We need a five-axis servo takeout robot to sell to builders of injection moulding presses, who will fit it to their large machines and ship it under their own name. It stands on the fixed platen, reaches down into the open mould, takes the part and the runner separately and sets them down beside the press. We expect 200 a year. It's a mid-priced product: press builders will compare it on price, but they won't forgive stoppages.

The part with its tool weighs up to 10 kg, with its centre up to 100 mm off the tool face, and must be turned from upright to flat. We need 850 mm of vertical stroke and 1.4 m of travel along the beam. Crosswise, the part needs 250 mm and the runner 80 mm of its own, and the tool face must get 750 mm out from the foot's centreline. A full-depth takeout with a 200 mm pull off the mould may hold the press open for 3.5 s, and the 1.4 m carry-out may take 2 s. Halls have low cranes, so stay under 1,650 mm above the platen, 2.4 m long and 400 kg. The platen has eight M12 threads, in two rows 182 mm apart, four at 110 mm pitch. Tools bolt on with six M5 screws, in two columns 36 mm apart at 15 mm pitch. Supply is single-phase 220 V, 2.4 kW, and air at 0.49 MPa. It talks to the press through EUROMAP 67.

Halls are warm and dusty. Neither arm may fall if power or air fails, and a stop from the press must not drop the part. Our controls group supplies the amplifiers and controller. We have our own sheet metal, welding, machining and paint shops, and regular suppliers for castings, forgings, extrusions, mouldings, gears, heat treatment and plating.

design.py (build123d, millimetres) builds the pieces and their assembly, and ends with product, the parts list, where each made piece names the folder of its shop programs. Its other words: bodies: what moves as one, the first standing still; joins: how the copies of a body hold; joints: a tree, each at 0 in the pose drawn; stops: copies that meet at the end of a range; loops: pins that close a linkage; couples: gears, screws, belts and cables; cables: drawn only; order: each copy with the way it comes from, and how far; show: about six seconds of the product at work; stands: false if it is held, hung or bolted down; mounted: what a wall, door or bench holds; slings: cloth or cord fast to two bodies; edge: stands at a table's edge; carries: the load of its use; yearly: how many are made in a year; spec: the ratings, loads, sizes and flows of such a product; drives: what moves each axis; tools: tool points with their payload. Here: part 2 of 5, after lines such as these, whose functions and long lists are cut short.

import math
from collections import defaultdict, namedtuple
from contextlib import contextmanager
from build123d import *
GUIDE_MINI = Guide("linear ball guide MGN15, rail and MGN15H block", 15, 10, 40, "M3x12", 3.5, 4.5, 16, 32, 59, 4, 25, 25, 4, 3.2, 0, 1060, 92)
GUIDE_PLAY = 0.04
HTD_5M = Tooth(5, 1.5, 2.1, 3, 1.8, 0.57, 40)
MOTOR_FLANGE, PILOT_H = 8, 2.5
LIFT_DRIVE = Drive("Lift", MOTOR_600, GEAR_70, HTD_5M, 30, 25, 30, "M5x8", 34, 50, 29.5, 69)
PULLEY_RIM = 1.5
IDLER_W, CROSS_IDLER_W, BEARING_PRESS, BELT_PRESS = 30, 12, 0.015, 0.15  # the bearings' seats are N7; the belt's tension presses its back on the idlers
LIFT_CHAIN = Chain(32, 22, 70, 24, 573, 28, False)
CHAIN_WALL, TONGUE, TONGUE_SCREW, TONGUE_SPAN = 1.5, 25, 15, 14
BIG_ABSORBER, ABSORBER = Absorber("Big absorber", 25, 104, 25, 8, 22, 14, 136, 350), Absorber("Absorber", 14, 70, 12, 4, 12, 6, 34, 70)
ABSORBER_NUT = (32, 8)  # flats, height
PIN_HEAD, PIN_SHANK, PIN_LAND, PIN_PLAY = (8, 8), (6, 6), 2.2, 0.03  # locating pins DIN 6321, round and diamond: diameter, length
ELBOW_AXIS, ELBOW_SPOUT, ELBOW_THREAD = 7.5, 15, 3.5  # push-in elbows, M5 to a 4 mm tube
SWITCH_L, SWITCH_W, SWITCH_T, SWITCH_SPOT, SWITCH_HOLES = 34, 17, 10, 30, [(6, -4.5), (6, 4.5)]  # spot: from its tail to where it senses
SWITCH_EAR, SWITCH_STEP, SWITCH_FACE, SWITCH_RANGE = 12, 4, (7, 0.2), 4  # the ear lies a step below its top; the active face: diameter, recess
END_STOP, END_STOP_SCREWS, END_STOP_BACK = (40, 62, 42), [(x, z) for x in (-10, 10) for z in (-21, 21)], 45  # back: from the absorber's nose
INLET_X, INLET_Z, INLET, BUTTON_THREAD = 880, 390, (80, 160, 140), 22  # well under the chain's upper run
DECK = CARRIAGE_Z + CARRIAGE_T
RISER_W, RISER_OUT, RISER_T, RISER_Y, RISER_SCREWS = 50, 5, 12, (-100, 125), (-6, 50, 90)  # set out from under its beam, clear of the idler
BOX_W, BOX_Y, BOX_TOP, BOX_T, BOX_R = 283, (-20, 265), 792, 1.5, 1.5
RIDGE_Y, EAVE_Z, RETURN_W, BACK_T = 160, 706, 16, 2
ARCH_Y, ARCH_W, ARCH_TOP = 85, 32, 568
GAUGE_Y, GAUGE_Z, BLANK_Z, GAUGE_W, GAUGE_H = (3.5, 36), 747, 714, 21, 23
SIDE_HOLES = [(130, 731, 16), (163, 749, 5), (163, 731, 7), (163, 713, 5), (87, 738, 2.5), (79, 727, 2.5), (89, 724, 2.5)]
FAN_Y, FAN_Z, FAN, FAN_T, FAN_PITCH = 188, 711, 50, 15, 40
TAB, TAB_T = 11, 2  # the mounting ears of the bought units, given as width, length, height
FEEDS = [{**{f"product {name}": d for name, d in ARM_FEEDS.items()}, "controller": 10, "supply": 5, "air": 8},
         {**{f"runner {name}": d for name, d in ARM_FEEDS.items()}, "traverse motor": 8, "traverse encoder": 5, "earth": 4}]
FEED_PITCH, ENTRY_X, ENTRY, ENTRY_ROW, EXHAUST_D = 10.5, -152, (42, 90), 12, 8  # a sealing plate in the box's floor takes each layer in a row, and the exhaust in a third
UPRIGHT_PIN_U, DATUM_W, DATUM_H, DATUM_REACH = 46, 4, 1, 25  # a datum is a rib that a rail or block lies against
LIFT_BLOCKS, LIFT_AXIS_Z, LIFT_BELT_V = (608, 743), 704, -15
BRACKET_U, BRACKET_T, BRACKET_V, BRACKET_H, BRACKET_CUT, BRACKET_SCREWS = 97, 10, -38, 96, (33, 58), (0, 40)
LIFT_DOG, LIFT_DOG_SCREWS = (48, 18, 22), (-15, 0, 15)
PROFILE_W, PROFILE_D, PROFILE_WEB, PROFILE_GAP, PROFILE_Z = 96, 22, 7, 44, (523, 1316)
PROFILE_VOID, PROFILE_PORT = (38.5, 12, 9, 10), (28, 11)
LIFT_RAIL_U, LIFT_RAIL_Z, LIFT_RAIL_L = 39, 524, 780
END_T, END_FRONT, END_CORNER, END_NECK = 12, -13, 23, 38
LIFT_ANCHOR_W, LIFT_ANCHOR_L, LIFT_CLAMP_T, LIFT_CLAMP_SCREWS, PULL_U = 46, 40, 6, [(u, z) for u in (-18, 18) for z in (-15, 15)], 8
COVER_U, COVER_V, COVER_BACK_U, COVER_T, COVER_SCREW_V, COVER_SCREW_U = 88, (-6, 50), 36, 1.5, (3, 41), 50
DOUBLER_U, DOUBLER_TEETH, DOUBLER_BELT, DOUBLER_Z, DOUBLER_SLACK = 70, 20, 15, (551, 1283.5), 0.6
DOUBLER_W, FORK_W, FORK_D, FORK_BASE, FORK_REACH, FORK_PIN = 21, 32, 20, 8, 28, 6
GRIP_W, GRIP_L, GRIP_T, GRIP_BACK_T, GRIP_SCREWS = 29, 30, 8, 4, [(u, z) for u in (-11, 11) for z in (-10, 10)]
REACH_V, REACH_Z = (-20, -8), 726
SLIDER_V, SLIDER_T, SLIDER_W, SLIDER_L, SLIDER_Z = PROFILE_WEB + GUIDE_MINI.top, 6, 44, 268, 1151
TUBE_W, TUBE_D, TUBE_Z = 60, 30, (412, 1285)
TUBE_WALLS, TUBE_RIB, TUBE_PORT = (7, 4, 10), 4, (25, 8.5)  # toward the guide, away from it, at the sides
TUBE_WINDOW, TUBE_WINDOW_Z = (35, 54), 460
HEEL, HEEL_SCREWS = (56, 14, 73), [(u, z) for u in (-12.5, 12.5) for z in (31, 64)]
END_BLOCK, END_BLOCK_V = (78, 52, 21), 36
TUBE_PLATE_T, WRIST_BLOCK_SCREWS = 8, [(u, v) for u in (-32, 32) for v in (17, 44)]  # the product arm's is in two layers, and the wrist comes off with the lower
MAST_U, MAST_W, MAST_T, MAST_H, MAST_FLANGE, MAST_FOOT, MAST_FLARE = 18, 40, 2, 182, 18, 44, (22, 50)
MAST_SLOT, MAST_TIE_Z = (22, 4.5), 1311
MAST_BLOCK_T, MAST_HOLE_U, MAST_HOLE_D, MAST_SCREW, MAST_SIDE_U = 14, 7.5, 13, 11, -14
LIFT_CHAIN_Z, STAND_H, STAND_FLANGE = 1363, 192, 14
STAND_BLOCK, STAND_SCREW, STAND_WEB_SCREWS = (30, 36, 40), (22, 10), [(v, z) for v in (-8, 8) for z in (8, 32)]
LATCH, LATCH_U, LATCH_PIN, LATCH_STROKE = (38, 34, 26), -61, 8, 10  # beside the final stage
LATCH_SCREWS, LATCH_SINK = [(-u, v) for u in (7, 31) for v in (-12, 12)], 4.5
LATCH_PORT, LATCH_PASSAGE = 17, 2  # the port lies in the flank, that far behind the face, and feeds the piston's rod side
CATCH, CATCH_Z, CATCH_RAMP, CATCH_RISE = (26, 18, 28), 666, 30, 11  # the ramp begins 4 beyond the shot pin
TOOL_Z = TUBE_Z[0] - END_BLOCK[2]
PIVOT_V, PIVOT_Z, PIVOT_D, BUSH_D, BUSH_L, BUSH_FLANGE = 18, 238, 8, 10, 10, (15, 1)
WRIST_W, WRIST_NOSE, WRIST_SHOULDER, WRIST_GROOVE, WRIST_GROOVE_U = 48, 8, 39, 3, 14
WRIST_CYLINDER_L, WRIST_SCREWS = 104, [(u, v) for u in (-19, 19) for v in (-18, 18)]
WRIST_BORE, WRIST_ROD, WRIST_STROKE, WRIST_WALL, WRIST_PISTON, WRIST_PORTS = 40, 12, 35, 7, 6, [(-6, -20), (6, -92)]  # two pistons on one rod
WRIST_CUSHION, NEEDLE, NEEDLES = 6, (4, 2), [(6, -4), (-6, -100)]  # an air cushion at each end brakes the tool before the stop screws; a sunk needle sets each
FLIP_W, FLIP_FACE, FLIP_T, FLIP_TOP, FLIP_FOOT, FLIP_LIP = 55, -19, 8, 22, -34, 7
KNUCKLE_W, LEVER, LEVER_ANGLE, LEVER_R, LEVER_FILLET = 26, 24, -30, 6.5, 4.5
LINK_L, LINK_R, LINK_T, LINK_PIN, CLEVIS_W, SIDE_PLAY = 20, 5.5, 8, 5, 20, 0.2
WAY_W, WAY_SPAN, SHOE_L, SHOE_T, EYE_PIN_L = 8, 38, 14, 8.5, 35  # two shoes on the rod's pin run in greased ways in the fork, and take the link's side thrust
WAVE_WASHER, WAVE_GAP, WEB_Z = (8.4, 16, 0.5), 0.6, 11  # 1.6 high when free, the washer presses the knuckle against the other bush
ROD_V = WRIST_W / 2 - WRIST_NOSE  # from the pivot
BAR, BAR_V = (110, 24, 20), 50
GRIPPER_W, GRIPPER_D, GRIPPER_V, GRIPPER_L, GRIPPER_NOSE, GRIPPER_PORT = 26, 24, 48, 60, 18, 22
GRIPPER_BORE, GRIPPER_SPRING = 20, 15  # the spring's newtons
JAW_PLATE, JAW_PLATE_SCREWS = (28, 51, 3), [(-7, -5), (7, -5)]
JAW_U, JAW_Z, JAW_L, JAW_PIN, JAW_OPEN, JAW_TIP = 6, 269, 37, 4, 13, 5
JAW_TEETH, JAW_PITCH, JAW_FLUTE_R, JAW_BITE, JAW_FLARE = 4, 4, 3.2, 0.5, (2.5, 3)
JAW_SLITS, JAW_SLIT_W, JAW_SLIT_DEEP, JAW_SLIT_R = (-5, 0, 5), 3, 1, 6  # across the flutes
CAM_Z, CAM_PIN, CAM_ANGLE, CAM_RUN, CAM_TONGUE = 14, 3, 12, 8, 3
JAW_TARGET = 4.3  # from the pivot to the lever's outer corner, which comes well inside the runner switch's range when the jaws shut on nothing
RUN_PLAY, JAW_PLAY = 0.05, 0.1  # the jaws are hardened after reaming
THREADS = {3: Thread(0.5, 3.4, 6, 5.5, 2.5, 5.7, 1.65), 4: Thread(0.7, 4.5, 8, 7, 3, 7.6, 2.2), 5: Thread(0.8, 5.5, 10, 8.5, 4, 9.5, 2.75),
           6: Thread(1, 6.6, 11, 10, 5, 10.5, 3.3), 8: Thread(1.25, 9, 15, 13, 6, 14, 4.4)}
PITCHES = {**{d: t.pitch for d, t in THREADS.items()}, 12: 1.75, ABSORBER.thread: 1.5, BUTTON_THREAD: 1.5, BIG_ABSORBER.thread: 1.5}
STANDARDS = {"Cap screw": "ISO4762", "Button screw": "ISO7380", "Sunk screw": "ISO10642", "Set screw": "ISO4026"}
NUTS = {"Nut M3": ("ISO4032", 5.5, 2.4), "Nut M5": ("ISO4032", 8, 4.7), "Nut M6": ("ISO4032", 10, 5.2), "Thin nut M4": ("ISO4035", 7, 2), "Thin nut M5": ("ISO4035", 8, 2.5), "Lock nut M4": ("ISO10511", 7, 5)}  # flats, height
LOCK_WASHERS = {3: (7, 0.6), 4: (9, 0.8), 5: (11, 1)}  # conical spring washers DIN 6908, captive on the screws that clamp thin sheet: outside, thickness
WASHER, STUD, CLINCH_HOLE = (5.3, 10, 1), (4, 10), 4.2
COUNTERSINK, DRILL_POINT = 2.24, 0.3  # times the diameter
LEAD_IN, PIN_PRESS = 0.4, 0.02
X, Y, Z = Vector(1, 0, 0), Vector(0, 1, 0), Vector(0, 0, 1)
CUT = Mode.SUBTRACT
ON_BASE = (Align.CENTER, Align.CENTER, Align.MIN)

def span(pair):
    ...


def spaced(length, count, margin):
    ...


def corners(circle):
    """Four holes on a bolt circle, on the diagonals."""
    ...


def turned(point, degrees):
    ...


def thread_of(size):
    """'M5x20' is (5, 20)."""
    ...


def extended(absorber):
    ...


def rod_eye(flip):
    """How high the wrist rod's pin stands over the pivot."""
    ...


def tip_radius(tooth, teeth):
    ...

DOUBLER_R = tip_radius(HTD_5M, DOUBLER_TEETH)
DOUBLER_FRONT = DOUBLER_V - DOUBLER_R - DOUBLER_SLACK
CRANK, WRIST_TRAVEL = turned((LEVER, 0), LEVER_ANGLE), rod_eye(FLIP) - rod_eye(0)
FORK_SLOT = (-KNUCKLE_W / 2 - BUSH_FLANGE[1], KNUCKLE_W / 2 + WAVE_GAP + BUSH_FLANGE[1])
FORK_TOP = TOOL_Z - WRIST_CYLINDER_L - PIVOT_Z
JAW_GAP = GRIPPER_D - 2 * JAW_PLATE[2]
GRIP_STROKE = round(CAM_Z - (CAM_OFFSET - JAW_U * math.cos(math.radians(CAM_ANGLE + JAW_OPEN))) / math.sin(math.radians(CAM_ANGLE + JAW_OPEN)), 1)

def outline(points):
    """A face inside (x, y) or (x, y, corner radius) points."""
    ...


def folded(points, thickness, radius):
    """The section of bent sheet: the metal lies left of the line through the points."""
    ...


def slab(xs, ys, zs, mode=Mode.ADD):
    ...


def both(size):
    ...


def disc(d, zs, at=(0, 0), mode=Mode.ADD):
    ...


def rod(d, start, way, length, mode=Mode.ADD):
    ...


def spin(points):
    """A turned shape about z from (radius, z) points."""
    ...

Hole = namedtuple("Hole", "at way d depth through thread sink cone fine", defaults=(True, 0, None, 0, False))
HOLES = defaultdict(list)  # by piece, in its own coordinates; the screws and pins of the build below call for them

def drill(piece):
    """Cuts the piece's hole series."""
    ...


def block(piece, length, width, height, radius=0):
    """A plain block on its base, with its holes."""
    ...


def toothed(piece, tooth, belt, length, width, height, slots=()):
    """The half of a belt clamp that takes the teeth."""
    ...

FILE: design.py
def make_belt_reach():
    """Reaches round the cover's edge, and holds the doubling belt's front run to the carriage."""
    half, root, nose = GRIP_W / 2, BRACKET_U - BRACKET_T / 2 - DOUBLER_U, DOUBLER_FRONT - HTD_5M.back
    with BuildPart() as reach:
        with BuildSketch():
            add(outline([(-half, REACH_V[0]), (root, REACH_V[0]), (root, REACH_V[1]), (half, REACH_V[1], 4.5), (half, nose), (-half, nose)]))
        extrude(amount=GRIP_L / 2, both=True)
        drill("Belt reach")
    return reach.part


def channel(height, flange, outline_points, thickness):
    """An upright channel whose web's outer face lies on x = 0, with flanges toward -x cut to an outline in (x, z)."""
    half = MAST_W / 2
    section = folded([(-flange, -half), (0, -half), (0, half), (-flange, half)], thickness, thickness)
    extrude(section, amount=height)
    extrude(Plane.XZ * outline(outline_points), amount=half, both=True, mode=Mode.INTERSECT)


def make_chain_stand():
    with BuildPart() as stand:
        channel(STAND_H, STAND_FLANGE, [(-STAND_FLANGE, 0), (1, 0), (1, STAND_H), (-2 * MAST_T - 4, STAND_H), (-STAND_FLANGE, STAND_H - 24)], MAST_T)
        drill("Chain stand")
    return stand.part


def make_stand_block():
    return block("Stand block", *STAND_BLOCK)


# ================================================================ middle stages
def middle_section(stock=0):
    """Each rail lies against a datum. stock: left on the seats and datums for the mill."""
    half, gap, rail = PROFILE_W / 2, PROFILE_GAP / 2, GUIDE_MINI.w / 2
    inner = LIFT_RAIL_U - rail
    with BuildSketch() as section:
        add(outline([(-half, 0), (half, 0), (half, PROFILE_D, 1), (gap, PROFILE_D, 1), (gap, PROFILE_WEB, 2), (-gap, PROFILE_WEB, 2), (-gap, PROFILE_D, 1), (-half, PROFILE_D, 1)]))
        with Locations(*[(side * PROFILE_VOID[0], PROFILE_VOID[1]) for side in (-1, 1)]):
            RectangleRounded(*PROFILE_VOID[2:], 1, mode=CUT)
        for wall, end, v, out in ((inner, half, 0, -1), (-inner, -half, 0, -1), (rail, -rail - 1, PROFILE_WEB, 1)):
            way = math.copysign(1, end - wall)
            datum = [(wall - way * DATUM_W, 0), (wall - way * DATUM_W, DATUM_H), (wall + way * stock, DATUM_H), (wall + way * stock, stock)]
            add(outline([(u, v + out * high) for u, high in datum + [(end, stock), (end, 0)] * bool(stock)]))
    return section.sketch


def make_middle_stage():
    with BuildPart() as stage:
        extrude(middle_section(), amount=span(PROFILE_Z))
        drill("Middle stage")
    return stage.part


def end_plate(piece, mirrored):
    left, right, back = -PROFILE_W / 2, COVER_U - COVER_T, COVER_V[1] - COVER_T
    rim = [(left, END_FRONT, 1), (END_CORNER, END_FRONT), (PROFILE_W / 2 + 4, COVER_V[0], 10), (right, COVER_V[0]), (right, back, 2), (END_NECK, back, 1), (END_NECK, PROFILE_D, 4.5), (left, PROFILE_D, 1)]
    with BuildPart() as plate:
        with BuildSketch():
            add(outline(rim))
        extrude(amount=END_T)
        if mirrored:
            mirror(about=Plane.XZ, mode=Mode.REPLACE)
        drill(piece)
    return plate.part


def make_right_end_plate():
    return end_plate("Right end plate", False)


def make_left_end_plate():
    return end_plate("Left end plate", True)


def make_lift_anchor():
    return toothed("Lift anchor", HTD_5M, LIFT_DRIVE.belt, LIFT_ANCHOR_L, LIFT_ANCHOR_W, -LIFT_BELT_V - HTD_5M.back)


def make_lift_clamp():
    """Slotted at each side, between the screws."""
    with BuildPart() as clamp:
        with BuildSketch():
            RectangleRounded(LIFT_ANCHOR_L, LIFT_ANCHOR_W, 1)
            with GridLocations(0, 2 * LIFT_CLAMP_SCREWS[-1][0], 1, 2):
                SlotOverall(20, 5, mode=CUT)
        extrude(amount=LIFT_CLAMP_T)
        drill("Lift clamp")
    return clamp.part


def make_pulley_fork():
    """The origin lies on the pulley's axis, which runs along x; the base is at +y."""
    half, gap, tip = FORK_W / 2, DOUBLER_W / 2 + 0.1, -FORK_PIN - 3
    floor = FORK_REACH - FORK_BASE
    with BuildPart() as fork:
        with BuildSketch():
            add(outline([(-half, tip), (-gap, tip), (-gap, floor, 3.2), (gap, floor, 3.2), (gap, tip), (half, tip), (half, FORK_REACH), (-half, FORK_REACH)]))
        extrude(amount=FORK_D / 2, both=True)
        drill("Pulley fork")
    return fork.part


def make_belt_grip():
    return toothed("Belt grip", HTD_5M, DOUBLER_BELT, GRIP_L, GRIP_W, GRIP_T)


def make_end_grip():
    """Takes both ends of the doubling belt."""
    return toothed("End grip", HTD_5M, DOUBLER_BELT, 2 * GRIP_L, GRIP_W, GRIP_T)


def make_grip_back():
    return block("Grip back", GRIP_L, GRIP_W, GRIP_BACK_T, 1)


def make_arm_cover():
    with BuildPart() as cover:
        with BuildSketch():
            add(folded([(COVER_U, COVER_V[0]), (COVER_U, COVER_V[1]), (COVER_BACK_U, COVER_V[1])], COVER_T, COVER_T))
        extrude(amount=span(PROFILE_Z) / 2 + END_T, both=True)
        drill("Arm cover")
    return cover.part


def make_lift_dog():
    return block("Lift dog", *LIFT_DOG)


# ================================================================ final stages
def make_catch():
    """The anti-drop pin stands under its square end; the ramp pushes the pin back if the arm rises without air."""
    high, width, length = CATCH
    tip = length / 2 + CATCH_RISE / math.tan(math.radians(CATCH_RAMP))
    with BuildPart() as catch:
        with BuildSketch():
            Polygon((-length / 2, 0), (tip, 0), (tip, high - CATCH_RISE), (length / 2, high), (-length / 2, high), align=None)
        extrude(amount=width / 2, both=True)
        drill("Catch")
    return catch.part


def make_slider():
    half, arm, tip, datum = SLIDER_W / 2, GRIP_L + 3, DOUBLER_U + GRIP_W / 2, GUIDE_MINI.block_w / 2
    with BuildPart() as slider:
        with BuildSketch():
            add(outline([(-half, -SLIDER_L / 2, 2), (half, -SLIDER_L / 2, 2), (half, -arm, 10), (tip, -arm, 2), (tip, arm, 2), (half, arm, 10), (half, SLIDER_L / 2, 2), (-half, SLIDER_L / 2, 2)]))
        extrude(amount=SLIDER_T)
        slab((-datum - DATUM_W, -datum), both(SLIDER_L), (-DATUM_H, 0))
        drill("Slider")
    return slider.part


def final_section():
    inner, outer, side = TUBE_WALLS
    wide = (TUBE_W - TUBE_RIB) / 2 - side
    with BuildSketch() as section:
        RectangleRounded(TUBE_W, TUBE_D, 1.5)
        with Locations((0, (inner - outer) / 2)), GridLocations(wide + TUBE_RIB, 0, 2, 1):
            RectangleRounded(wide, TUBE_D - inner - outer, 2, mode=CUT)
    return section.sketch


def make_final_stage():
    with BuildPart() as stage:
        extrude(final_section(), amount=span(TUBE_Z))
        with BuildSketch(Plane.XZ.offset(-TUBE_D / 2)), Locations((0, TUBE_WINDOW_Z - TUBE_Z[0])):
            RectangleRounded(*TUBE_WINDOW, 3.2)  # the tool's tubes and wires come out here
        extrude(amount=TUBE_WALLS[1] + 2, mode=CUT)
        drill("Final stage")
    return stage.part


def make_stop_heel():
    return block("Stop heel", HEEL[0], HEEL[2], HEEL[1], 1)


def end_block(piece, height):
    with BuildPart() as end:
        with BuildSketch():
            Rectangle(*END_BLOCK[:2])
            chamfer(vertices(), 2)
        extrude(amount=height)
        drill(piece)
    return end.part


def make_end_block():
    return end_block("End block", END_BLOCK[2])


def make_tube_plate():
    return end_block("Tube plate", TUBE_PLATE_T)


def make_wrist_block():
    return end_block("Wrist block", END_BLOCK[2] - TUBE_PLATE_T)


def make_mast_block():
    return block("Mast block", TUBE_W / 2 + MAST_U - MAST_T, MAST_W - 2 * MAST_T, MAST_BLOCK_T, MAST_T + 0.5)


def make_chain_mast():
    rim = [(-MAST_FOOT, 0), (1, 0), (1, MAST_H), (4 - MAST_FLANGE, MAST_H), (-MAST_FLANGE, MAST_H - 22), (-MAST_FLANGE, MAST_FLARE[1]), (-MAST_FOOT + 6, MAST_FLARE[0])]
    with BuildPart() as mast:
        channel(MAST_H, MAST_FOOT, rim, MAST_T)
        with BuildSketch(Plane.YZ), Locations(*[(0, z - TUBE_Z[1]) for z in (LIFT_CHAIN_Z - LIFT_CHAIN.moving - TONGUE_SCREW, MAST_TIE_Z)]):
            SlotOverall(*MAST_SLOT)  # for the chain's screws, and for a cable tie
        extrude(amount=-MAST_T, mode=CUT)
        drill("Chain mast")
    return mast.part


# ================================================================ wrist and gripper
def make_wrist_fork():
    """About the pivot: x toward the back, y up. The cylinder's grooves run on down its front."""
    back = WRIST_W - WRIST_NOSE
    toward = math.degrees(math.atan2(WRIST_SHOULDER, back) - math.acos(WRIST_NOSE / math.hypot(back, WRIST_SHOULDER)))
    with BuildPart() as fork:
        with BuildSketch():
            Polygon((-WRIST_NOSE, 0), turned((WRIST_NOSE, 0), toward), (back, WRIST_SHOULDER), (back, FORK_TOP), (-WRIST_NOSE, FORK_TOP), align=None)
            Circle(WRIST_NOSE)
        extrude(amount=WRIST_W / 2, both=True)
        slab((0, back), (-WRIST_NOSE, FORK_TOP), FORK_SLOT, CUT)
        slab((-WRIST_NOSE, 0), (-WRIST_NOSE, WEB_Z), FORK_SLOT, CUT)
        slab((ROD_V - WAY_W / 2, ROD_V + WAY_W / 2), (-WRIST_NOSE, FORK_TOP), both(WAY_SPAN), CUT)
        with BuildSketch(Plane.YZ.offset(-WRIST_NOSE)), Locations((FORK_TOP, -WRIST_GROOVE_U), (FORK_TOP, WRIST_GROOVE_U)):
            SlotOverall(2 * (FORK_TOP - FLIP_TOP), WRIST_GROOVE)
        extrude(amount=WRIST_GROOVE / 2, mode=CUT)
        drill("Wrist fork")
    return fork.part


def make_flip_plate():
    """About the pivot: the tool face toward -x, y up. The lever's straight top meets the stop screw when the plate lies flat."""
    inner, shelf, tip, top = FLIP_FACE + FLIP_T, FLIP_FOOT + FLIP_T, CRANK[0] + LEVER_R, CRANK[1] + LEVER_R
    with BuildPart() as plate:
        with BuildSketch():
            add(outline([(FLIP_FACE, FLIP_FOOT), (FLIP_LIP, FLIP_FOOT), (FLIP_LIP, shelf), (inner, shelf, LEVER_FILLET), (inner, FLIP_TOP), (FLIP_FACE, FLIP_TOP)]))
        extrude(amount=FLIP_W / 2, both=True)
        with BuildSketch():  # knuckle and lever
            add(outline([(FLIP_FACE, FLIP_FOOT), (FLIP_LIP, FLIP_FOOT), (tip, CRANK[1] - 4, LEVER_R), (tip, top, LEVER_R), (WRIST_NOSE, top, LEVER_FILLET),
                         (WRIST_NOSE, WRIST_NOSE, WRIST_NOSE), (inner, WRIST_NOSE, LEVER_FILLET), (inner, FLIP_TOP), (FLIP_FACE, FLIP_TOP)]))
        extrude(amount=KNUCKLE_W / 2, both=True)
        slab((ROD_V - LEVER_R, 2 * LEVER), (FLIP_FOOT, FLIP_TOP), both(LINK_T + 2 * SIDE_PLAY), CUT)
        drill("Flip plate")
    return plate.part


def make_flip_link():
    with BuildPart() as link:
        with BuildSketch():
            SlotCenterToCenter(LINK_L, 2 * LINK_R)
        extrude(amount=LINK_T / 2, both=True)
        drill("Flip link")
    return link.part


def make_guide_shoe():
    return block("Guide shoe", SHOE_L, WAY_W - 2 * GUIDE_PLAY, SHOE_T, 1)


def make_gripper_bar():
    return block("Gripper bar", *BAR, 2)


def make_jaw_plate():
    """The origin lies in the middle of its top edge; the cam pin runs in its slot."""
    width, height, thickness = JAW_PLATE
    cam = JAW_Z + CAM_Z - (TOOL_Z - BAR[2] - GRIPPER_L)
    with BuildPart() as plate:
        with BuildSketch():
            add(outline([(-width / 2, 0), (-width / 2, -height, 6), (width / 2, -height, 6), (width / 2, 0)]))
            with Locations((0, cam - GRIP_STROKE / 2)):
                SlotCenterToCenter(GRIP_STROKE + 1, CAM_PIN + 0.4, rotation=90, mode=CUT)
            with Locations((0, -19)), GridLocations(width - 8, 10, 2, 2):
                Circle(1.5, mode=CUT)
        extrude(amount=thickness / 2, both=True)
        drill("Jaw plate")
    return plate.part


def jaw_slit():
    """The floor of the slits that cut the jaw's crests into teeth, from the tip inward."""
    return [turned((RUN_PLAY - JAW_U + JAW_SLIT_DEEP, y - JAW_L), JAW_OPEN) for y in (0, JAW_FLARE[1] + JAW_TEETH * JAW_PITCH)]


def make_jaw():
    """About its pivot, open: x outward, y up. The lever is thinned, to pass the other jaw's; its outer edge works the runner switch."""
    face, half, heel = RUN_PLAY - JAW_U, JAW_GAP / 2 - SIDE_PLAY / 2, -6
    edge = [(-3, heel, 4.5), (face, -14, 0), (face, JAW_FLARE[1] - JAW_L, 0), (face + JAW_FLARE[0], -JAW_L, 0.5), (face + JAW_TIP, -JAW_L, 1)]
    finger = [(*turned(p[:2], JAW_OPEN), p[2]) for p in edge]
    lever = [(5, 1, 5), (JAW_TARGET, CAM_Z + 5, 3), (-JAW_U - 3.5, CAM_Z + 4, 3), (-JAW_U - 6, 4.5, 3)]
    with BuildPart() as jaw:
        with BuildSketch():
            add(outline(finger + lever))
            with Locations(*[turned((face + JAW_BITE - JAW_FLUTE_R, JAW_FLARE[1] + (k + 0.6) * JAW_PITCH - JAW_L), JAW_OPEN) for k in range(JAW_TEETH)]):
                Circle(JAW_FLUTE_R, mode=CUT)  # the crests between the flutes bite into the runner
            with Locations((-JAW_U, CAM_Z)), Locations(Rot(0, 0, 90 - CAM_ANGLE)), Locations((-CAM_RUN / 2, 0)):
                SlotCenterToCenter(CAM_RUN + 0.6, CAM_PIN + 2 * RUN_PLAY, mode=CUT)
        extrude(amount=half, both=True)
        slab((-3 * JAW_U, 3 * JAW_U), (heel, 2 * CAM_Z), (-half, CAM_TONGUE / 2 + SIDE_PLAY / 2), CUT)
        (x0, y0), (x1, y1) = jaw_slit()
        with BuildSketch(*[Plane.XY.offset(z - JAW_SLIT_W / 2) for z in JAW_SLITS]):
            with Locations(((x0 + x1) / 2, (y0 + y1) / 2)), Locations(Rot(0, 0, JAW_OPEN)), Locations((-JAW_SLIT_R, 0)):
                SlotCenterToCenter(math.hypot(x1 - x0, y1 - y0), 2 * JAW_SLIT_R, rotation=90)
        extrude(amount=JAW_SLIT_W, mode=CUT)
        drill("Jaw")
    return jaw.part


# ================================================================ bought parts, drawn simply
def make_screw(kind, size):
    d, length = thread_of(size)
    t, r, tip = THREADS[d], d / 2, 0.1 * d
    top, key = {"Cap screw": (d, t.key), "Button screw": (t.dome, 0.8 * t.key), "Sunk screw": (0, 0.8 * t.key), "Set screw": (0, d / 2)}[kind]
    head = {"Cap screw": [(r, 0), (t.head / 2, 0), (t.head / 2, 0.9 * d), (0.45 * t.head, d)], "Button screw": [(r, 0), (t.button / 2, 0), (t.button / 2, 0.15 * t.dome), (0.55 * d, t.dome)],
            "Sunk screw": [(r, r - COUNTERSINK * r), (COUNTERSINK * r, 0)], "Set screw": [(r, 0)]}[kind]
    with BuildPart() as screw:
        spin([(0, -length), (r - tip, -length), (r, tip - length), *head, (0, top)])
        with BuildSketch(Plane.XY.offset(top)):
            RegularPolygon(key / 2, 6, major_radius=False)
        extrude(amount=-0.4 * d, mode=CUT)
    return screw.part


def make_washer_screw(kind, size):
    """A screw with its captive lock washer, which is drawn pressed flat and bears on z = 0."""
    outside, thickness = LOCK_WASHERS[thread_of(size)[0]]
    with BuildPart() as screw:
        disc(outside, (0, thickness))
        add(Pos(0, 0, thickness) * make_screw(kind, size))
    return screw.part


def make_nut(piece):
    _, flats, height = NUTS[piece]
    with BuildPart() as nut:
        with BuildSketch():
            RegularPolygon(flats / 2, 6, major_radius=False)
            Circle(int(piece[-1]) / 2, mode=CUT)
        extrude(amount=height)
    return nut.part


def make_clinch_nut():
    with BuildPart() as nut:
        spin([(1.5, -0.9), (CLINCH_HOLE / 2, -0.9), (CLINCH_HOLE / 2, 0), (3.15, 0), (3.15, 1.5), (1.5, 1.5)])
    return nut.part


def make_stud():
    d, length = STUD
    with BuildPart() as stud:
        spin([(0, 0), (d / 2, 0), (d / 2, length - 0.5), (d / 2 - 0.5, length), (0, length)])
    return stud.part


def make_dowel(d, length):
    with BuildPart() as pin:
        spin([(0, 0), (0.4 * d, 0), (d / 2, 0.1 * d), (d / 2, length - 0.1 * d), (0.4 * d, length), (0, length)])
    return pin.part


def make_locating_pin(diamond):
    """Its shoulder lies on z = 0. A diamond pin locates across y only."""
    (head, high), (shank, deep) = PIN_HEAD, PIN_SHANK
    r = (head - PIN_PLAY) / 2
    with BuildPart() as pin:
        spin([(0, -deep), (shank / 2 - 0.5, -deep), (shank / 2, 1 - deep), (shank / 2, 0), (r, 0), (r, high - 3), (r - 1, high), (0, high)])
        for side in (-1, 1) * diamond:
            relief = [(side * PIN_LAND / 2, -head / 2), (side * shank / 2 * 1.1, 0), (side * PIN_LAND / 2, head / 2), (side * head, head / 2), (side * head, -head / 2)]
            extrude(outline(relief), amount=high, mode=CUT)
    return pin.part


def make_bush():
    """Its flange stands on z = 0."""
    (flange, thick), bore = BUSH_FLANGE, (PIVOT_D + RUN_PLAY) / 2
    with BuildPart() as bush:
        spin([(bore, thick - BUSH_L), (BUSH_D / 2 - LEAD_IN, thick - BUSH_L), (BUSH_D / 2, 2 * thick - BUSH_L), (BUSH_D / 2, 0), (flange / 2, 0), (flange / 2, thick), (bore, thick)])
    return bush.part


def make_ring(bore, outside, width):
    with BuildPart() as ring:
        disc(outside, (0, width))
        disc(bore, (0, width), mode=CUT)
    return ring.part


def make_inner_ring(bearing):
    return make_ring(bearing.bore, bearing.inner, bearing.width)


def make_outer_ring(bearing):
    """With its seals, which run close to the inner ring and stand back from the faces."""
    seal, race, r = bearing.inner / 2 + GUIDE_PLAY, bearing.race / 2, bearing.outside / 2
    with BuildPart() as ring:
        spin([(seal, 0.4), (race, 0.4), (race, 0), (r, 0), (r, bearing.width), (race, bearing.width), (race, bearing.width - 0.4), (seal, bearing.width - 0.4)])
    return ring.part


def rail_section(g, play=0.0):
    half, top = g.w / 2 + play, g.h + play
    side = [(half, 0), (half, 0.5 * g.h + play), (half - 1.2, 0.58 * g.h + play), (half - 1.2, 0.72 * g.h - play), (half, 0.8 * g.h - play), (half, top)]
    return outline(side + [(-y, z) for y, z in side[::-1]])


def make_rail(piece, g, length):
    with BuildPart() as rail:
        extrude(Plane.YZ * rail_section(g), amount=length)
        drill(piece)
    return rail.part


def make_block(piece, g):
    with BuildPart() as slide:
        slab(both(0.72 * g.block_l), both(g.block_w), (g.gap, g.top))
        slab(both(g.block_l), both(g.block_w - 1), (g.gap, g.top - 0.6))  # end caps and wipers
        if g.nipple:  # the grease nipple, between the end cap's two screws
            rod(g.nipple, (g.block_l / 2, 0, (g.h + g.top) / 2), X, g.nipple)
            for side in (-1, 1):
                rod(4.5, (g.block_l / 2, side * (g.w + g.block_w) / 4, g.h), X, 1.5)
        extrude(Plane.YZ * rail_section(g, GUIDE_PLAY), amount=g.block_l, both=True, mode=CUT)
        drill(piece)
    return slide.part


def tooth_points(tooth, x):
    return [(x - tooth.root / 2 + 0.05, 0), (x - tooth.tip / 2, tooth.high), (x + tooth.tip / 2, tooth.high), (x + tooth.root / 2 - 0.05, 0)]

def make_belt(drive, length):
    """The straight length of an open belt: along x, its back on y = 0, its teeth toward +y."""
    t = drive.tooth
    teeth = [(x, y + t.back) for k in range(round(length / t.pitch)) for x, y in tooth_points(t, (k + 0.5) * t.pitch)]
    with BuildPart() as belt:
        extrude(Face(Wire.make_polygon([(0, 0), (length, 0), (length, t.back), *teeth[::-1], (0, t.back)])), amount=drive.belt / 2, both=True)
    return belt.part


def idler_place(drive, side):
    return Vector(side * drive.spread, drive.stand - drive.idler / 2 + BELT_PRESS, 0)


def wrap_angle(drive):
    """The direction from an idler's axis to where the belt leaves it for the pulley."""
    centre = idler_place(drive, 1)
    return 180 + math.degrees(math.atan2(centre.Y, centre.X) - math.acos((drive.idler / 2 + tip_radius(drive.tooth, drive.teeth) + drive.tooth.back) / centre.length))


def bight_length(drive):
    """How much longer the belt is for its way round idlers and pulley, on its pitch line."""
    t, turn = drive.tooth, math.radians(wrap_angle(drive) - 90)
    radii = drive.idler / 2 + t.back + tip_radius(t, drive.teeth)
    return 2 * (radii * turn + math.sqrt(idler_place(drive, 1).length ** 2 - radii ** 2) - drive.spread)


def make_bight(drive):
    """The part of the same belt that two idlers lift round the pulley. It travels with the drive, and is closed along the straight length"""
    t, ri, rp = drive.tooth, drive.idler / 2, tip_radius(drive.tooth, drive.teeth)
    centre, touch = idler_place(drive, 1), wrap_angle(drive)

    def skin(on_idler, on_pulley, lift):
        start = 90 + math.degrees(math.acos((ri - lift - BELT_PRESS) / on_idler))
        arc = [centre + Vector(*turned((on_idler, 0), a)) for a in (start, (start + touch) / 2, touch)]
        leave, flip = -Vector(*turned((on_pulley, 0), touch)), lambda p: Vector(-p.X, p.Y)
        return Wire([Edge.make_three_point_arc(*arc), Edge.make_line(arc[2], leave), Edge.make_three_point_arc(leave, (0, -on_pulley), flip(leave)),
                     Edge.make_line(flip(leave), flip(arc[2])), Edge.make_three_point_arc(*map(flip, arc[::-1])), Edge.make_line(flip(arc[0]), arc[0])])

    step = 360 / drive.teeth
    wrapped = int((touch - 90) / step - 0.5)
    with BuildPart() as bight:
        with BuildSketch():
            add(Face(skin(ri, rp + t.back, 0.1)))
            add(Face(skin(ri + t.back, rp, 0.6)), mode=CUT)
            for k in range(-wrapped, wrapped + 1):
                add(outline([turned((0.9 * x, y * 1.1 - rp - 0.25), k * step) for x, y in tooth_points(t, 0)]))
        extrude(amount=drive.belt / 2, both=True)
    return bight.part


def toothed_wheel(tooth, teeth, width, phase=0.0):
    r = tip_radius(tooth, teeth)
    groove = [(-tooth.root / 2 - 0.15, -r - 0.2), (tooth.root / 2 + 0.15, -r - 0.2), (tooth.tip / 2 + 0.1, tooth.high + 0.2 - r), (-tooth.tip / 2 - 0.1, tooth.high + 0.2 - r)]
    with BuildSketch() as wheel:
        Circle(r)
        add([outline([turned(p, (k + phase) * 360 / teeth) for p in groove]) for k in range(teeth)], mode=CUT)
    extrude(wheel.sketch, amount=width / 2 - PULLEY_RIM, both=True)
    for side in (-1, 1):
        disc(2 * r + 4, (side * (width / 2 - PULLEY_RIM), side * width / 2))


def make_pulley(drive):
    g = drive.gear
    with BuildPart() as pulley:
        toothed_wheel(drive.tooth, drive.teeth, drive.pulley_w)
        disc(g.shaft + 0.02, both(drive.pulley_w), mode=CUT)
        slab(both(g.key + 0.02), (0, g.shaft / 2 + 0.45 * g.key), both(drive.pulley_w), CUT)
        drill(f"{drive.name} pulley")
    return pulley.part


def make_doubler_wheel():
    with BuildPart() as wheel:
        toothed_wheel(HTD_5M, DOUBLER_TEETH, DOUBLER_W - 1, 0.5)
        disc(10 + 2 * GUIDE_PLAY, both(DOUBLER_W), mode=CUT)
    return wheel.part


def make_doubler_hub():
    with BuildPart() as hub:
        disc(10, both(DOUBLER_W))
        for side in (-1, 1):
            disc(13, (side * (DOUBLER_W / 2 - 0.45), side * DOUBLER_W / 2))
        disc(FORK_PIN + 0.02, both(DOUBLER_W), mode=CUT)
    return hub.part


def make_doubling_belt():
    """Along x from the lower pulley's axis; the run at +y is the final stage's. Its two ends meet in the middle of the final stage's grip.
    It is drawn closed, without the teeth round the pulleys"""
    t, length = HTD_5M, span(DOUBLER_Z)
    r, shift = DOUBLER_R + DOUBLER_SLACK, -DOUBLER_SLACK
    stations = [k * t.pitch + t.pitch / 2 for k in range(2, int(length / t.pitch) - 2)]
    with BuildPart() as belt:
        with BuildSketch():
            with Locations((length / 2, shift / 2)):
                SlotCenterToCenter(length, 2 * (DOUBLER_R + t.back) - shift)
            with Locations((length / 2, 0)):
                SlotCenterToCenter(length, 2 * r, mode=CUT)
                with Locations((0, DOUBLER_R + t.back / 2)):
                    Rectangle(length, t.back)
            add([outline([(x, side * (land - y)) for x, y in tooth_points(t, s)]) for s in stations for side, land in ((1, DOUBLER_R), (-1, r))])
        extrude(amount=DOUBLER_BELT / 2, both=True)
    return belt.part


def gear_length(g):
    return g.length + g.ring_l + g.adapter_l


def make_gear_case(drive):
    """The mounting face lies on z = 0, the motor toward +z."""
    g = drive.gear
    with BuildPart() as case:
        with BuildSketch():
            RectangleRounded(g.size, g.size, 3) if g.square else Circle(g.size / 2)
        extrude(amount=g.length)
        disc(g.pilot - 0.02, (-PILOT_H, 0))
        disc(g.shaft + 4 + 2 * GUIDE_PLAY, (-PILOT_H, g.length), mode=CUT)
        disc(0.6 * g.size, (18, g.length), mode=CUT)
        drill(f"{drive.name} gear case")
    return case.part


def make_gear_adapter(drive):
    g, m = drive.gear, drive.motor
    top = gear_length(g)
    with BuildPart() as adapter:
        disc(g.ring, (g.length, g.length + g.ring_l))
        with BuildSketch(Plane.XY.offset(g.length + g.ring_l)):
            Rectangle(g.adapter, g.adapter)
            chamfer(vertices(), 2)
        extrude(amount=g.adapter_l)
        disc(g.hub + 3, (g.length + 1, top), mode=CUT)
        disc(g.shaft + 2 * GUIDE_PLAY, (g.length, top), mode=CUT)
        disc(m.pilot + 0.02, (top - PILOT_H - 0.5, top), mode=CUT)
        rod(THREADS[thread_of(g.pinch)[0]].bore, (g.pinch_at, 0, pinch_z(drive)), Y, g.size, CUT)  # the key's way to the clamp screw
        drill(f"{drive.name} gear adapter")
    return adapter.part


def pinch_z(drive):
    return gear_length(drive.gear) - PILOT_H - 2.5 - thread_of(drive.gear.pinch)[0] * 1.4


def make_gear_input(drive):
    """Sun shaft with its slit clamp hub."""
    g, m = drive.gear, drive.motor
    top = gear_length(g) - PILOT_H - 1.5
    with BuildPart() as hub:
        disc(g.hub, (g.length + 1.1, top))
        disc(g.shaft, (18.1 + GUIDE_PLAY + 4, g.length + 2))
        disc(m.shaft, (gear_length(g) - m.reach - 0.5, top), mode=CUT)
        slab((0, g.hub), both(1.2), (gear_length(g) - m.reach - 0.5, top), CUT)
        drill(f"{drive.name} gear input")
    return hub.part


def make_gear_output(drive):
    """Planet carrier and keyed shaft."""
    g, shoulder = drive.gear, drive.pulley_w / 2 - drive.face
    with BuildPart() as output:
        disc(0.6 * g.size - 2, (18.1, g.length - 10))
        disc(g.shaft + 2 * GUIDE_PLAY, (18.1 + 4, g.length), mode=CUT)  # the sun runs inside it
        disc(g.shaft + 4, (shoulder, 19))
        disc(g.shaft, (shoulder - drive.pulley_w, shoulder))
        slab(both(g.key), (0, g.shaft / 2 + 0.4 * g.key), (shoulder - drive.pulley_w + 2, shoulder - 2))
    return output.part


def motor_plugs(m):
    """Power and encoder sockets on the motor's +x side: their height above the axis, and where they stand along it."""
    return m.size / 2 + 0.4 * m.size * m.brake + 8 * (not m.brake) + 4, (m.length - m.cap - (52 if m.brake else 14), m.length - m.cap / 2)


def make_motor_case(drive):
    m = drive.motor
    half, body = m.size / 2, m.length - m.cap
    notch = corners(m.circle)[-1][0] - THREADS[thread_of(m.screw)[0]].head / 2 - 0.8
    height, (power, encoder) = motor_plugs(m)
    with BuildPart() as case:
        with BuildSketch():
            RectangleRounded(m.size, m.size, 3)
        extrude(amount=MOTOR_FLANGE)
        with BuildSketch(Plane.XY.offset(MOTOR_FLANGE)):
            Rectangle(m.size, 2 * notch)
            Rectangle(2 * notch, m.size)
            with PolarLocations(half, 4), GridLocations(0, notch, 1, 2):
                Rectangle(2, 1.5, mode=CUT)
        extrude(amount=body - MOTOR_FLANGE)
        with BuildSketch(Plane.XY.offset(body)):  # ribbed encoder cap
            Circle(half - 1)
            with PolarLocations(half - 1, 28):
                Rectangle(3, 2.5, mode=CUT)
        extrude(amount=m.cap)
        slab((0, half + 0.5 * (height - half)), both(0.45 * m.size), (body + 1, m.length))
        slab((0, half + 0.45 * (height - half)), both(0.5 * m.size), (power - 0.2 * m.size, power + 0.2 * m.size))
        rod(0.34 * m.size, (0, 0, power), X, height)
        rod(0.3 * m.size, (0, 0, encoder), X, height - 0.12 * m.size * m.brake)
        disc(m.pilot, (-PILOT_H, 0))
        disc(m.shaft + 2 * GUIDE_PLAY, (-PILOT_H, body - 2), mode=CUT)
        disc(0.55 * m.size + 1, (MOTOR_FLANGE + 2, body - 12), mode=CUT)
        drill(f"{drive.name} motor")
    return case.part


def make_motor_rotor(drive):
    m = drive.motor
    with BuildPart() as rotor:
        disc(m.shaft, (-m.reach, m.length - m.cap - 3))
        disc(0.55 * m.size, (MOTOR_FLANGE + 2.1, m.length - m.cap - 12.1))
    return rotor.part


def make_chain(piece, c):
    """About the middle of its bend: the runs go along +x, the fixed one at -y."""
    r, t = c.radius - c.h / 2, CHAIN_WALL
    counts = [max(round(length / c.pitch), 1) for length in (c.fixed, math.pi * r, c.moving)]
    joints = [(Vector(c.fixed * (1 - k / counts[0]), -r), -Y) for k in range(counts[0])]
    joints += [(Vector(*turned((0, -r), -180 * k / counts[1])), Vector(*turned((0, -1), -180 * k / counts[1]))) for k in range(counts[1])]
    joints += [(Vector(c.moving * k / counts[2], r), Y) for k in range(counts[2] + 1)]
    edge = lambda off: [p + out * off for p, out in joints]
    bars = [Face(Wire.make_polygon([a + (b - a) * 0.12, a + (b - a) * 0.88, d + (e - d) * 0.88, d + (e - d) * 0.12]))
            for side in (-1, 1) for outer, inner in [(edge(side * c.h / 2), edge(side * (c.h / 2 - t)))] for a, b, d, e in zip(outer, outer[1:], inner, inner[1:])]
    with BuildPart() as chain:
        with BuildSketch(Plane.XY.offset(c.w / 2), Plane.XY.offset(t - c.w / 2)):
            add(outline([tuple(p)[:2] for p in edge(c.h / 2) + edge(-c.h / 2)[::-1]]))
            with Locations(*[p for p, _ in joints[1:-1]]):
                Circle(0.13 * c.h, mode=CUT)
        extrude(amount=-t)
        extrude(bars, amount=c.w / 2, both=True)
        high = c.radius - (c.h - t) * c.inside
        slab((c.fixed - 4, c.fixed + TONGUE), (-c.radius, t - c.radius), both(c.w))
        slab((c.moving - 4, c.moving + TONGUE), (high - t, high), both(c.w))
        drill(piece)
    return chain.part


def make_absorber(a):
    """Its nose lies on z = 0, and the big one carries its lock nut. It is drawn in one piece, with the rod out"""
    neck, tail = -a.button_l - a.stroke, -extended(a)
    with BuildPart() as absorber:
        spin([(0, 0), (a.button / 2 - 1, 0), (a.button / 2, -1), (a.button / 2, -a.button_l), (a.rod / 2, -a.button_l), (a.rod / 2, neck), (a.thread / 2, neck), (a.thread / 2, tail), (0, tail)])
        if a is BIG_ABSORBER:
            with BuildSketch(Plane.XY.offset(-END_STOP_BACK - END_STOP[0])):
                RegularPolygon(ABSORBER_NUT[0] / 2, 6, major_radius=False)
            extrude(amount=-ABSORBER_NUT[1])
    return absorber.part


def make_switch(piece, on_end):
    """One housing in two kinds: the active face lies in its top, or in its end."""
    (d, recess), (at, inward) = SWITCH_FACE, ((SWITCH_L, 0, SWITCH_T / 2), -X) if on_end else ((SWITCH_SPOT, 0, SWITCH_T), -Z)
    with BuildPart() as switch:
        slab((0, SWITCH_L), both(SWITCH_W), (0, SWITCH_T))
        slab((0, SWITCH_EAR), both(SWITCH_W), (SWITCH_T - SWITCH_STEP, SWITCH_T), CUT)
        rod(d, at, inward, recess, CUT)
        drill(piece)
    return switch.part


def make_module(piece, size, plugs):
    """A bought electrical or pneumatic unit: a case with an ear at each end, and its sockets on top."""
    w, length, h = size
    with BuildPart() as unit:
        slab(both(w), both(length), (0, h - 6))
        slab(both(min(w, 16)), both(length + 2 * TAB), (0, TAB_T))
        with Locations((0, 0, h - 6)), GridLocations(0, length / plugs, 1, plugs):
            Box(0.6 * w, 0.7 * length / plugs, 6, align=ON_BASE)
        drill(piece)
    return unit.part


def make_fan():
    with BuildPart() as fan:
        with BuildSketch():
            RectangleRounded(FAN, FAN, 4)
            Circle(FAN / 2 - 2, mode=CUT)
            Circle(FAN / 4)
            with PolarLocations(0.35 * FAN, 4):
                Rectangle(FAN / 4, 3)
        extrude(amount=FAN_T)
        drill("Fan")
    return fan.part


def make_pressure_switch():
    """Its bezel lies on z = 0; two sprung barbs catch behind the panel."""
    w, h = GAUGE_W - 2.2, GAUGE_H - 2.2
    with BuildPart() as switch:
        slab(both(GAUGE_W), both(GAUGE_H), (0, 1))
        slab(both(w), both(h), (-24, 0))
        for side in (-1, 1):
            extrude(Plane.XZ * outline([(side * w / 2, -BOX_T), (side * (w / 2 + 0.6), -BOX_T), (side * w / 2, -BOX_T - 4)]), amount=4, both=True)
            slab((side * (w / 2 - 2.4), side * (w / 2 - 1)), both(10), (-14, -0.2), CUT)
    return switch.part


def entry_holes():
    """Where each line passes the floor's sealing plate, from its middle: x, y and diameter."""
    lanes = {name: (row * ENTRY_ROW, (k - (len(layer) - 1) / 2) * FEED_PITCH, d) for row, layer in enumerate(FEEDS) for k, (name, d) in enumerate(layer.items())}
    return {**lanes, "exhaust": (-ENTRY_ROW, lanes["air"][1], EXHAUST_D)}


def make_cable_entry():
    """It snaps into the floor from below, and grips each line."""
    w, length = ENTRY
    with BuildPart() as plate:
        for grow, z, high in ((1.5, -2, 2), (0, 0, BACK_T), (0.8, BACK_T, 1.5)):
            with BuildSketch(Plane.XY.offset(z)):
                RectangleRounded(w + 2 * grow, length + 2 * grow, 4 + grow)
            extrude(amount=high)
        for x, y, d in entry_holes().values():
            disc(d, (-2, BACK_T + 1.5), (x, y), CUT)
    return plate.part


def make_cable_bush():
    r = MAST_HOLE_D / 2 + 0.15
    with BuildPart() as bush:
        spin([(r - 1, -MAST_BLOCK_T), (r - 0.4, -MAST_BLOCK_T), (r, 1 - MAST_BLOCK_T), (r, 0), (r + 0.8, 0), (r + 0.8, 1.2), (r - 1, 1.2, 0.8)])
    return bush.part


def make_blanking_plug():
    r = SIDE_HOLES[0][2] / 2
    with BuildPart() as plug:
        spin([(0, -1), (r + 1, -1), (r + 1, 0), (r, 0), (r, BOX_T), (r + 0.7, BOX_T), (r - 0.5, BOX_T + 2), (r - 2, BOX_T + 2), (r - 2, 0), (0, 0)])
    return plug.part


def make_edge_trim():
    """Grips the arch's edge above the riser. The origin lies in the arch's centre, on the wall's outside."""
    r, leg = ARCH_W / 2, ARCH_TOP - ARCH_W / 2 - DECK - RISER_T - 1
    section = outline([(r - 1, -1), (r + 2.5, -1), (r + 2.5, 0), (r, 0), (r, BOX_T), (r + 2.5, BOX_T), (r + 2.5, BOX_T + 1), (r - 1, BOX_T + 1)])
    with BuildPart() as trim:
        revolve(Plane.XZ * section, Axis.Z, 180)
        for side in (Plane.XZ * section, (Plane.XZ * section).mirror(Plane.YZ)):
            extrude(side, amount=leg, dir=-Y)
    return trim.part


def make_air_elbow():
    """It seats on z = 0, and takes its tube from +x."""
    with BuildPart() as elbow:
        disc(5, (-ELBOW_THREAD, 0))
        disc(9, (0, ELBOW_AXIS + 4.5))
        rod(8, (0, 0, ELBOW_AXIS), X, ELBOW_SPOUT)
    return elbow.part


def make_stop_button():
    with BuildPart() as button:
        spin([(0, -12), (BUTTON_THREAD / 2, -12), (BUTTON_THREAD / 2, 0), (14, 0), (14, 18), (20, 20), (20, 28), (14, 32), (0, 32)])
    return button.part


def make_latch_cylinder():
    """The pin comes out of the face at x = 0. Its holes are counterbored from both sides, so that it lies either way up."""
    length, w, h = LATCH
    with BuildPart() as cylinder:
        slab((-length, 0), both(w), both(h))
        rod(16, (-length + 5, 0, 0), X, 6 + LATCH_STROKE, CUT)
        rod(LATCH_PIN + 2 * GUIDE_PLAY, (-length + 5, 0, 0), X, length, CUT)
        rod(LATCH_PASSAGE, (-LATCH_PORT, w / 2, 0), -Y, w / 2 - LATCH_PIN / 2 - LATCH_PASSAGE, CUT)
        for spot in LATCH_SCREWS:
            disc(THREADS[4].bore, (-h / 2, LATCH_SINK - h / 2), spot, CUT)
        drill("Latch cylinder")
    return cylinder.part


def make_latch_pin():
    length = LATCH[0]
    with BuildPart() as pin:
        rod(16 - 2 * GUIDE_PLAY, (-length + 5, 0, 0), X, 6)
        rod(LATCH_PIN, (-length + 5, 0, 0), X, length - 3)
        chamfer(faces().sort_by(Axis.X)[-1].edges(), 1)
    return pin.part


def wrist_chambers():
    """The top of each of the tandem cylinder's two bores."""
    return [-WRIST_WALL - k * (WRIST_STROKE + WRIST_PISTON + WRIST_WALL) for k in range(2)]


def make_wrist_cylinder():
    """Hangs from z = 0; the reed switches lie in its grooves."""
    with BuildPart() as cylinder:
        with BuildSketch():
            Rectangle(WRIST_W, WRIST_W)
            with GridLocations(2 * WRIST_GROOVE_U, WRIST_W, 2, 2):
                Rectangle(WRIST_GROOVE, 2 * WRIST_GROOVE, mode=CUT)
        extrude(amount=-WRIST_CYLINDER_L)
        for top in wrist_chambers():
            disc(WRIST_BORE, (top - WRIST_STROKE - WRIST_PISTON, top), mode=CUT)
        disc(WRIST_ROD + 2 * GUIDE_PLAY, (-WRIST_CYLINDER_L, -WRIST_WALL), mode=CUT)
        for u, z in NEEDLES:
            rod(NEEDLE[0], (u, WRIST_W / 2, z), -Y, NEEDLE[1], CUT)
        drill("Wrist cylinder")
    return cylinder.part


def make_wrist_rod():
    """The fork's stop screws end its travel before either piston bottoms."""
    eye, down = PIVOT_Z + rod_eye(0) - TOOL_Z, (WRIST_STROKE + WRIST_TRAVEL) / 2
    with BuildPart() as piston:
        for top in wrist_chambers():
            disc(WRIST_BORE - 2 * GUIDE_PLAY, (top - down - WRIST_PISTON, top - down))
        disc(WRIST_ROD, (eye + LINK_R, -WRIST_WALL - down))
        slab(both(CLEVIS_W), both(WRIST_ROD), (eye - LINK_R, eye + LINK_R + 2))
        slab(both(LINK_T + 2 * SIDE_PLAY), both(WRIST_ROD), (eye - LINK_R, eye + LINK_R + 0.5), CUT)
        drill("Wrist rod")
    return piston.part


def make_gripper_cylinder():
    with BuildPart() as cylinder:
        slab(both(GRIPPER_W), both(GRIPPER_D), (-GRIPPER_L, 0))
        slab(both(GRIPPER_W), both(JAW_GAP), (-GRIPPER_L - GRIPPER_NOSE, -GRIPPER_L))
        slab((GRIPPER_W / 2 - 4, GRIPPER_W / 2 - 2), (GRIPPER_D / 2 - 1.5, GRIPPER_D / 2), (-GRIPPER_L, 0), CUT)  # a groove for a reed switch
        disc(GRIPPER_BORE, (-30 - 8 - GRIP_STROKE, -30), mode=CUT)
        disc(6 + 2 * GUIDE_PLAY, (-GRIPPER_L - GRIPPER_NOSE, -30), mode=CUT)
        drill("Gripper cylinder")
    return cylinder.part


def make_gripper_rod():
    cam, neck = JAW_Z + CAM_Z - TOOL_Z + BAR[2], 2 - GRIPPER_L - GRIPPER_NOSE
    with BuildPart() as piston:
        disc(GRIPPER_BORE - 2 * GUIDE_PLAY, (-38, -30))
        disc(6, (neck, -38))
        slab(both(5), both(CAM_TONGUE), (cam, neck + 1))
        rod(7, (0, -CAM_TONGUE / 2, cam), Y, CAM_TONGUE)
        drill("Gripper rod")
    return piston.part


def make_runner_switch():
    """Sees the jaw's lever only if the jaws shut on nothing. It is set along the lever's slanted edge by its slot, at the origin."""
    with BuildPart() as switch:
        with BuildSketch():
            with Locations((1.5, 0)):
                Rectangle(15, 9)
            SlotCenterToCenter(4, THREADS[3].clear, mode=CUT)
        extrude(amount=3)
        slab((7, 28), both(13), (1.5, 8))
    return switch.part


# ================================================================ placing, fastening and the order of assembly
class Frame(namedtuple("Frame", "origin x y z")):
    """Three axes at a point. The runner arm's are the mirror image of the product arm's."""

    def way(self, v):
        a, b, c = v
        return self.x * a + self.y * b + self.z * c

    def point(self, p):
        return self.origin + self.way(p)

    def own(self, v):
        return Vector(*(round(v.dot(axis), 6) for axis in self[1:]))

    def mirrored(self):
        return self.x.cross(self.y).dot(self.z) < 0

    def inner(self, at, x=X, z=Z):
        return Frame(self.point(at), self.way(x), self.way(z.cross(x)), self.way(z))


FRAMES = [Frame(Vector(), X, Y, Z)]
PLACES, FRAME_OF, BODY_OF = defaultdict(list), {}, {}
STEPS, JOINS, JOINTS, COUPLES, LOOPS, STOPS, SLINGS, DRIVES = [[]], [], [], [], [], [], [], []
MADE, BOUGHT, ENDS = {}, {}, {}  # ENDS: where tubes and earth wires end


@contextmanager
def within(frame):
    FRAMES.append(frame)
    yield frame
    FRAMES.pop()


def listed(vector):
    return [round(v, 4) + 0.0 for v in vector]


def piece_of(copy):
    return copy.rpartition("-")[0]


def place(piece, body, at, x=X, z=Z, even="y"):
    """A new copy. even names an axis about which the piece is symmetric, so that it serves a mirrored arm too."""
    frame = FRAMES[-1].inner(at, x, z)
    if frame.mirrored():
        frame = frame._replace(**{even: -getattr(frame, even)})
    PLACES[piece].append(Location(Plane(frame.origin, frame.x, frame.z)))
    copy = f"{piece}-{len(PLACES[piece])}"
    FRAME_OF[copy], BODY_OF[copy] = frame, body
    return copy


def put(*copies, come=Z, travel=100, then=()):
    """then: further moves, for what is brought in sideways between other pieces."""
    way = FRAMES[-1].way(come).normalized()
    STEPS[-1].append({"put": list(copies), **({"path": [listed(way * travel), *(listed(FRAMES[-1].way(move)) for move in then)]} if then else {"from": listed(way), "travel": travel})})


def fit(piece, body, at, x=X, z=Z, even="y", come=None, travel=100):
    """Places a copy, and puts it in along its own z unless it comes another way."""
    copy = place(piece, body, at, x, z, even)
    put(copy, come=z if come is None else come, travel=travel)
    return copy


def thread_in(piece, body, at, x, z, even="z"):
    copy = place(piece, body, at, x, z, even)
    STEPS[-1].append({"put": [copy], "in_place": "threaded"})
    return copy


@contextmanager
def bench(name, come=Z, travel=100, then=()):
    """What is put within is built aside, and goes in as one."""
    STEPS.append([])
    yield
    steps = STEPS.pop()
    STEPS[-1].append({"group": name, "steps": steps})
    put("@" + name, come=come, travel=travel, then=then)


def hole(copy, at, way, d, depth, **more):
    """Adds a hole to the copy's piece, unless another copy has called for it already."""
    frame, here = FRAME_OF[copy], FRAMES[-1]
    new = Hole(frame.own(here.point(at) - frame.origin), frame.own(here.way(way)), d, round(depth, 3), **more)
    centre = lambda h: h.at + h.way * (h.depth / 2)
    if not any((centre(h) - centre(new)).length < 0.01 or (h.at - new.at).length < 0.01 and h.way.dot(new.way) > 0.99 for h in HOLES[piece_of(copy)]):
        HOLES[piece_of(copy)].append(new)


def tap(copy, at, way, d, engaged, wall=None):
    pitch = PITCHES[d]
    if wall:
        hole(copy, at, way, d, wall, thread=wall)
    elif piece_of(copy) in MADE:
        deep = math.ceil(engaged + 2 * pitch)
        hole(copy, at, way, d, deep + math.ceil(2.5 * pitch), through=False, thread=deep)
    else:
        hole(copy, at, way, d, engaged + 0.7, through=False, thread=round(engaged + 0.7, 3))


def seat(copy, at, way, d, depth, through=True):
    """A reamed or bored hole, with a lead-in at its mouth."""
    hole(copy, at, way, d, depth, through=through, fine=True, cone=round(d + 2 * LEAD_IN, 2))


def screws(size, spots, way, stack, into, kind="Cap screw", sunk=0.0, wall=None, body=None, then=(), washer=False, nut=None, lock=False):
    """Screws that enter at the spots, pass the stack of (copy or None, thickness) and bite in a copy or a nut. Each goes in with medium-strength threadlocker.
    lock: a captive spring washer keeps the preload over a short grip."""
    d, length = thread_of(size)
    t, name = THREADS[d], f"{kind} {size}" + " with lock washer" * lock
    if lock:
        length -= LOCK_WASHERS[d][1]
        buy(name, f"socket {kind.lower()} M{d} with captive conical lock washer, DIN 6900-5, {thread_of(size)[1]} under the head", "steel", "blackened steel",
            threads=[{"male": True, "d": d, "pitch": t.pitch, "from": [0, 0, 0], "to": [0, 0, -length]}])
    else:
        BOUGHT[name] = {"bought": f"{STANDARDS[kind]} {size}", "finish": "blackened steel"}
    body, side = body or BODY_OF[into], X if abs(way.X) < 0.5 else Y
    mouth = {"cone": COUNTERSINK * d} if kind == "Sunk screw" else {"sink": (t.bore, sunk)} if sunk else {}
    spots = [Vector(*spot) for spot in spots]
    if washer:
        put(*[place("Washer M5", body, spot, side, -way) for spot in spots], come=-way, travel=length)
        spots, stack = [spot - way * WASHER[2] for spot in spots], [(None, WASHER[2]), *stack]
    grip = sum(thickness for _, thickness in stack)
    for spot in spots:
        passed = 0
        for copy, thickness in stack:
            if copy:
                hole(copy, spot + way * passed, way, t.clear, thickness, **({} if passed else mouth))
            passed += thickness
        if into:
            tap(into, spot + way * grip, way, d, length + sunk - grip, wall)
    fitted = [place(name, body, spot + way * sunk, side, -way) for spot in spots]
    put(*fitted, come=-way, travel=length + sunk + 2, then=then)
    if nut:
        nuts(nut, body, [spot + way * grip for spot in spots], way)
    return fitted


def nuts(piece, body, spots, way, come=None):
    put(*[place(piece, body, spot, X if abs(way.X) < 0.5 else Y, way) for spot in spots], come=way if come is None else come, travel=10)


def clinch(sheet, spots, way):
    """Self-clinching nuts on the far side of a wall of the control box."""
    for spot in map(Vector, spots):
        hole(sheet, spot, way, CLINCH_HOLE, BOX_T)
        JOINS.append([fit("Clinch nut", BODY_OF[sheet], spot + way * BOX_T, X if abs(way.X) < 0.5 else Y, way, travel=5), sheet, "press"])


def stud(sheet, thickness, at, way):
    """A self-clinching stud, flush with the sheet's outside."""
    hole(sheet, at, way, STUD[0], thickness)
    JOINS.append([fit("Stud", BODY_OF[sheet], at, X if abs(way.X) < 0.5 else Y, way, come=-way, travel=STUD[1] + 2), sheet, "press"])


def earth_stud(sheet, thickness, at, way):
    """The coat is masked under its nut. Returns the place where the earth wires end."""
    stud(sheet, thickness, Vector(*at), way)
    nuts("Lock nut M4", BODY_OF[sheet], [Vector(*at) + way * thickness], way)
    return Vector(*at) + way * (thickness + 2.5)


def elbow(into, at, way, spout):
    """A push-in elbow in an air port. Returns its mouth."""
    tap(into, at, -way, 5, ELBOW_THREAD)
    fit("Air elbow", BODY_OF[into], at, spout, way, travel=ELBOW_THREAD + 2)
    return Vector(*at) + way * ELBOW_AXIS + spout * ELBOW_SPOUT


def dowel(d, length, centre, way, tight, travel=10, body=None, hard=False):
    """A pin that is pressed into the (copy, from, to) stretches of its line."""
    name, centre = f"Dowel {d}x{length}", Vector(*centre)
    if hard:
        buy(name, f"dowel pin ISO 8734 {d} x {length}, hardened and ground", "steel", "steel")
    else:
        BOUGHT[name] = {"bought": f"ISO2338 {d}x{length}"}
    pin = fit(name, body or BODY_OF[tight[0][0]], centre - way * (length / 2), X if abs(way.X) < 0.5 else Y, way, travel=length + travel)
    for copy, start, end in tight:
        seat(copy, centre + way * end, -way, d - PIN_PRESS, end - start)
        JOINS.append([pin, copy, "press"])
    return pin


def locating_pins(into, spots, way, wall=None):
    """A round and a diamond pin, pressed in up to their shoulders. The diamond leaves the distance between the two holes free."""
    spots, (d, length) = [Vector(*spot) for spot in spots], PIN_SHANK
    for piece, spot in zip(("Round pin", "Diamond pin"), spots):
        seat(into, spot, -way, d - PIN_PRESS, wall or length + 3, through=bool(wall))
        JOINS.append([fit(piece, BODY_OF[into], spot, (spots[1] - spots[0]).normalized(), way, travel=length + 2), into, "press"])


def pin_holes(copy, spots, way, thickness):
    for spot in spots:
        seat(copy, spot, way, PIN_HEAD[0], thickness)


def absorber(a, into, nose, way, come):
    return fit(a.name, BODY_OF[into], nose, X if abs(way.X) < 0.5 else Y, way, come=come, travel=extended(a))


def weld(copy, *others):
    JOINS.extend([copy, other, "weld"] for other in others)


def joint(name, kind, on, at, axis, **more):
    """The joint moves the body of its own name."""
    here = FRAMES[-1]
    way = here.way(axis) * (-1 if kind == "hinge" and here.mirrored() else 1)
    JOINTS.append({"name": name, "type": kind, "on": on, "moves": name, "at": listed(here.point(at)), "axis": listed(way), **more})


def rail(piece, g, length, at, x, z, into, wall):
    copy = fit(piece, BODY_OF[into], at, x, z)
    count = int((length - 16) / g.pitch) + 1
    spots = [Vector(*at) + x * s + z * g.h for s in spaced(length, count, (length - (count - 1) * g.pitch) / 2)]
    for spot in spots:
        hole(copy, spot, -z, g.hole, g.h, sink=(THREADS[thread_of(g.screw)[0]].bore, g.sunk))
    screws(g.screw, spots, -z, [(None, g.h)], into, sunk=g.sunk, wall=wall)
    return copy


def block_screws(g, size, blocks, plate, thickness):
    for copy in blocks:
        with within(FRAME_OF[copy]):
            spots = [(a * g.along / 2, b * g.across / 2, g.top + thickness) for a in (-1, 1) for b in (-1, 1)]
            d, length = thread_of(size)
            for x, y, _ in spots:
                hole(copy, (x, y, g.top), -Z, d, g.deep, through=False, thread=g.deep)
            screws(size, spots, -Z, [(plate, thickness)], copy, sunk=round(thickness + g.bite - length, 1))
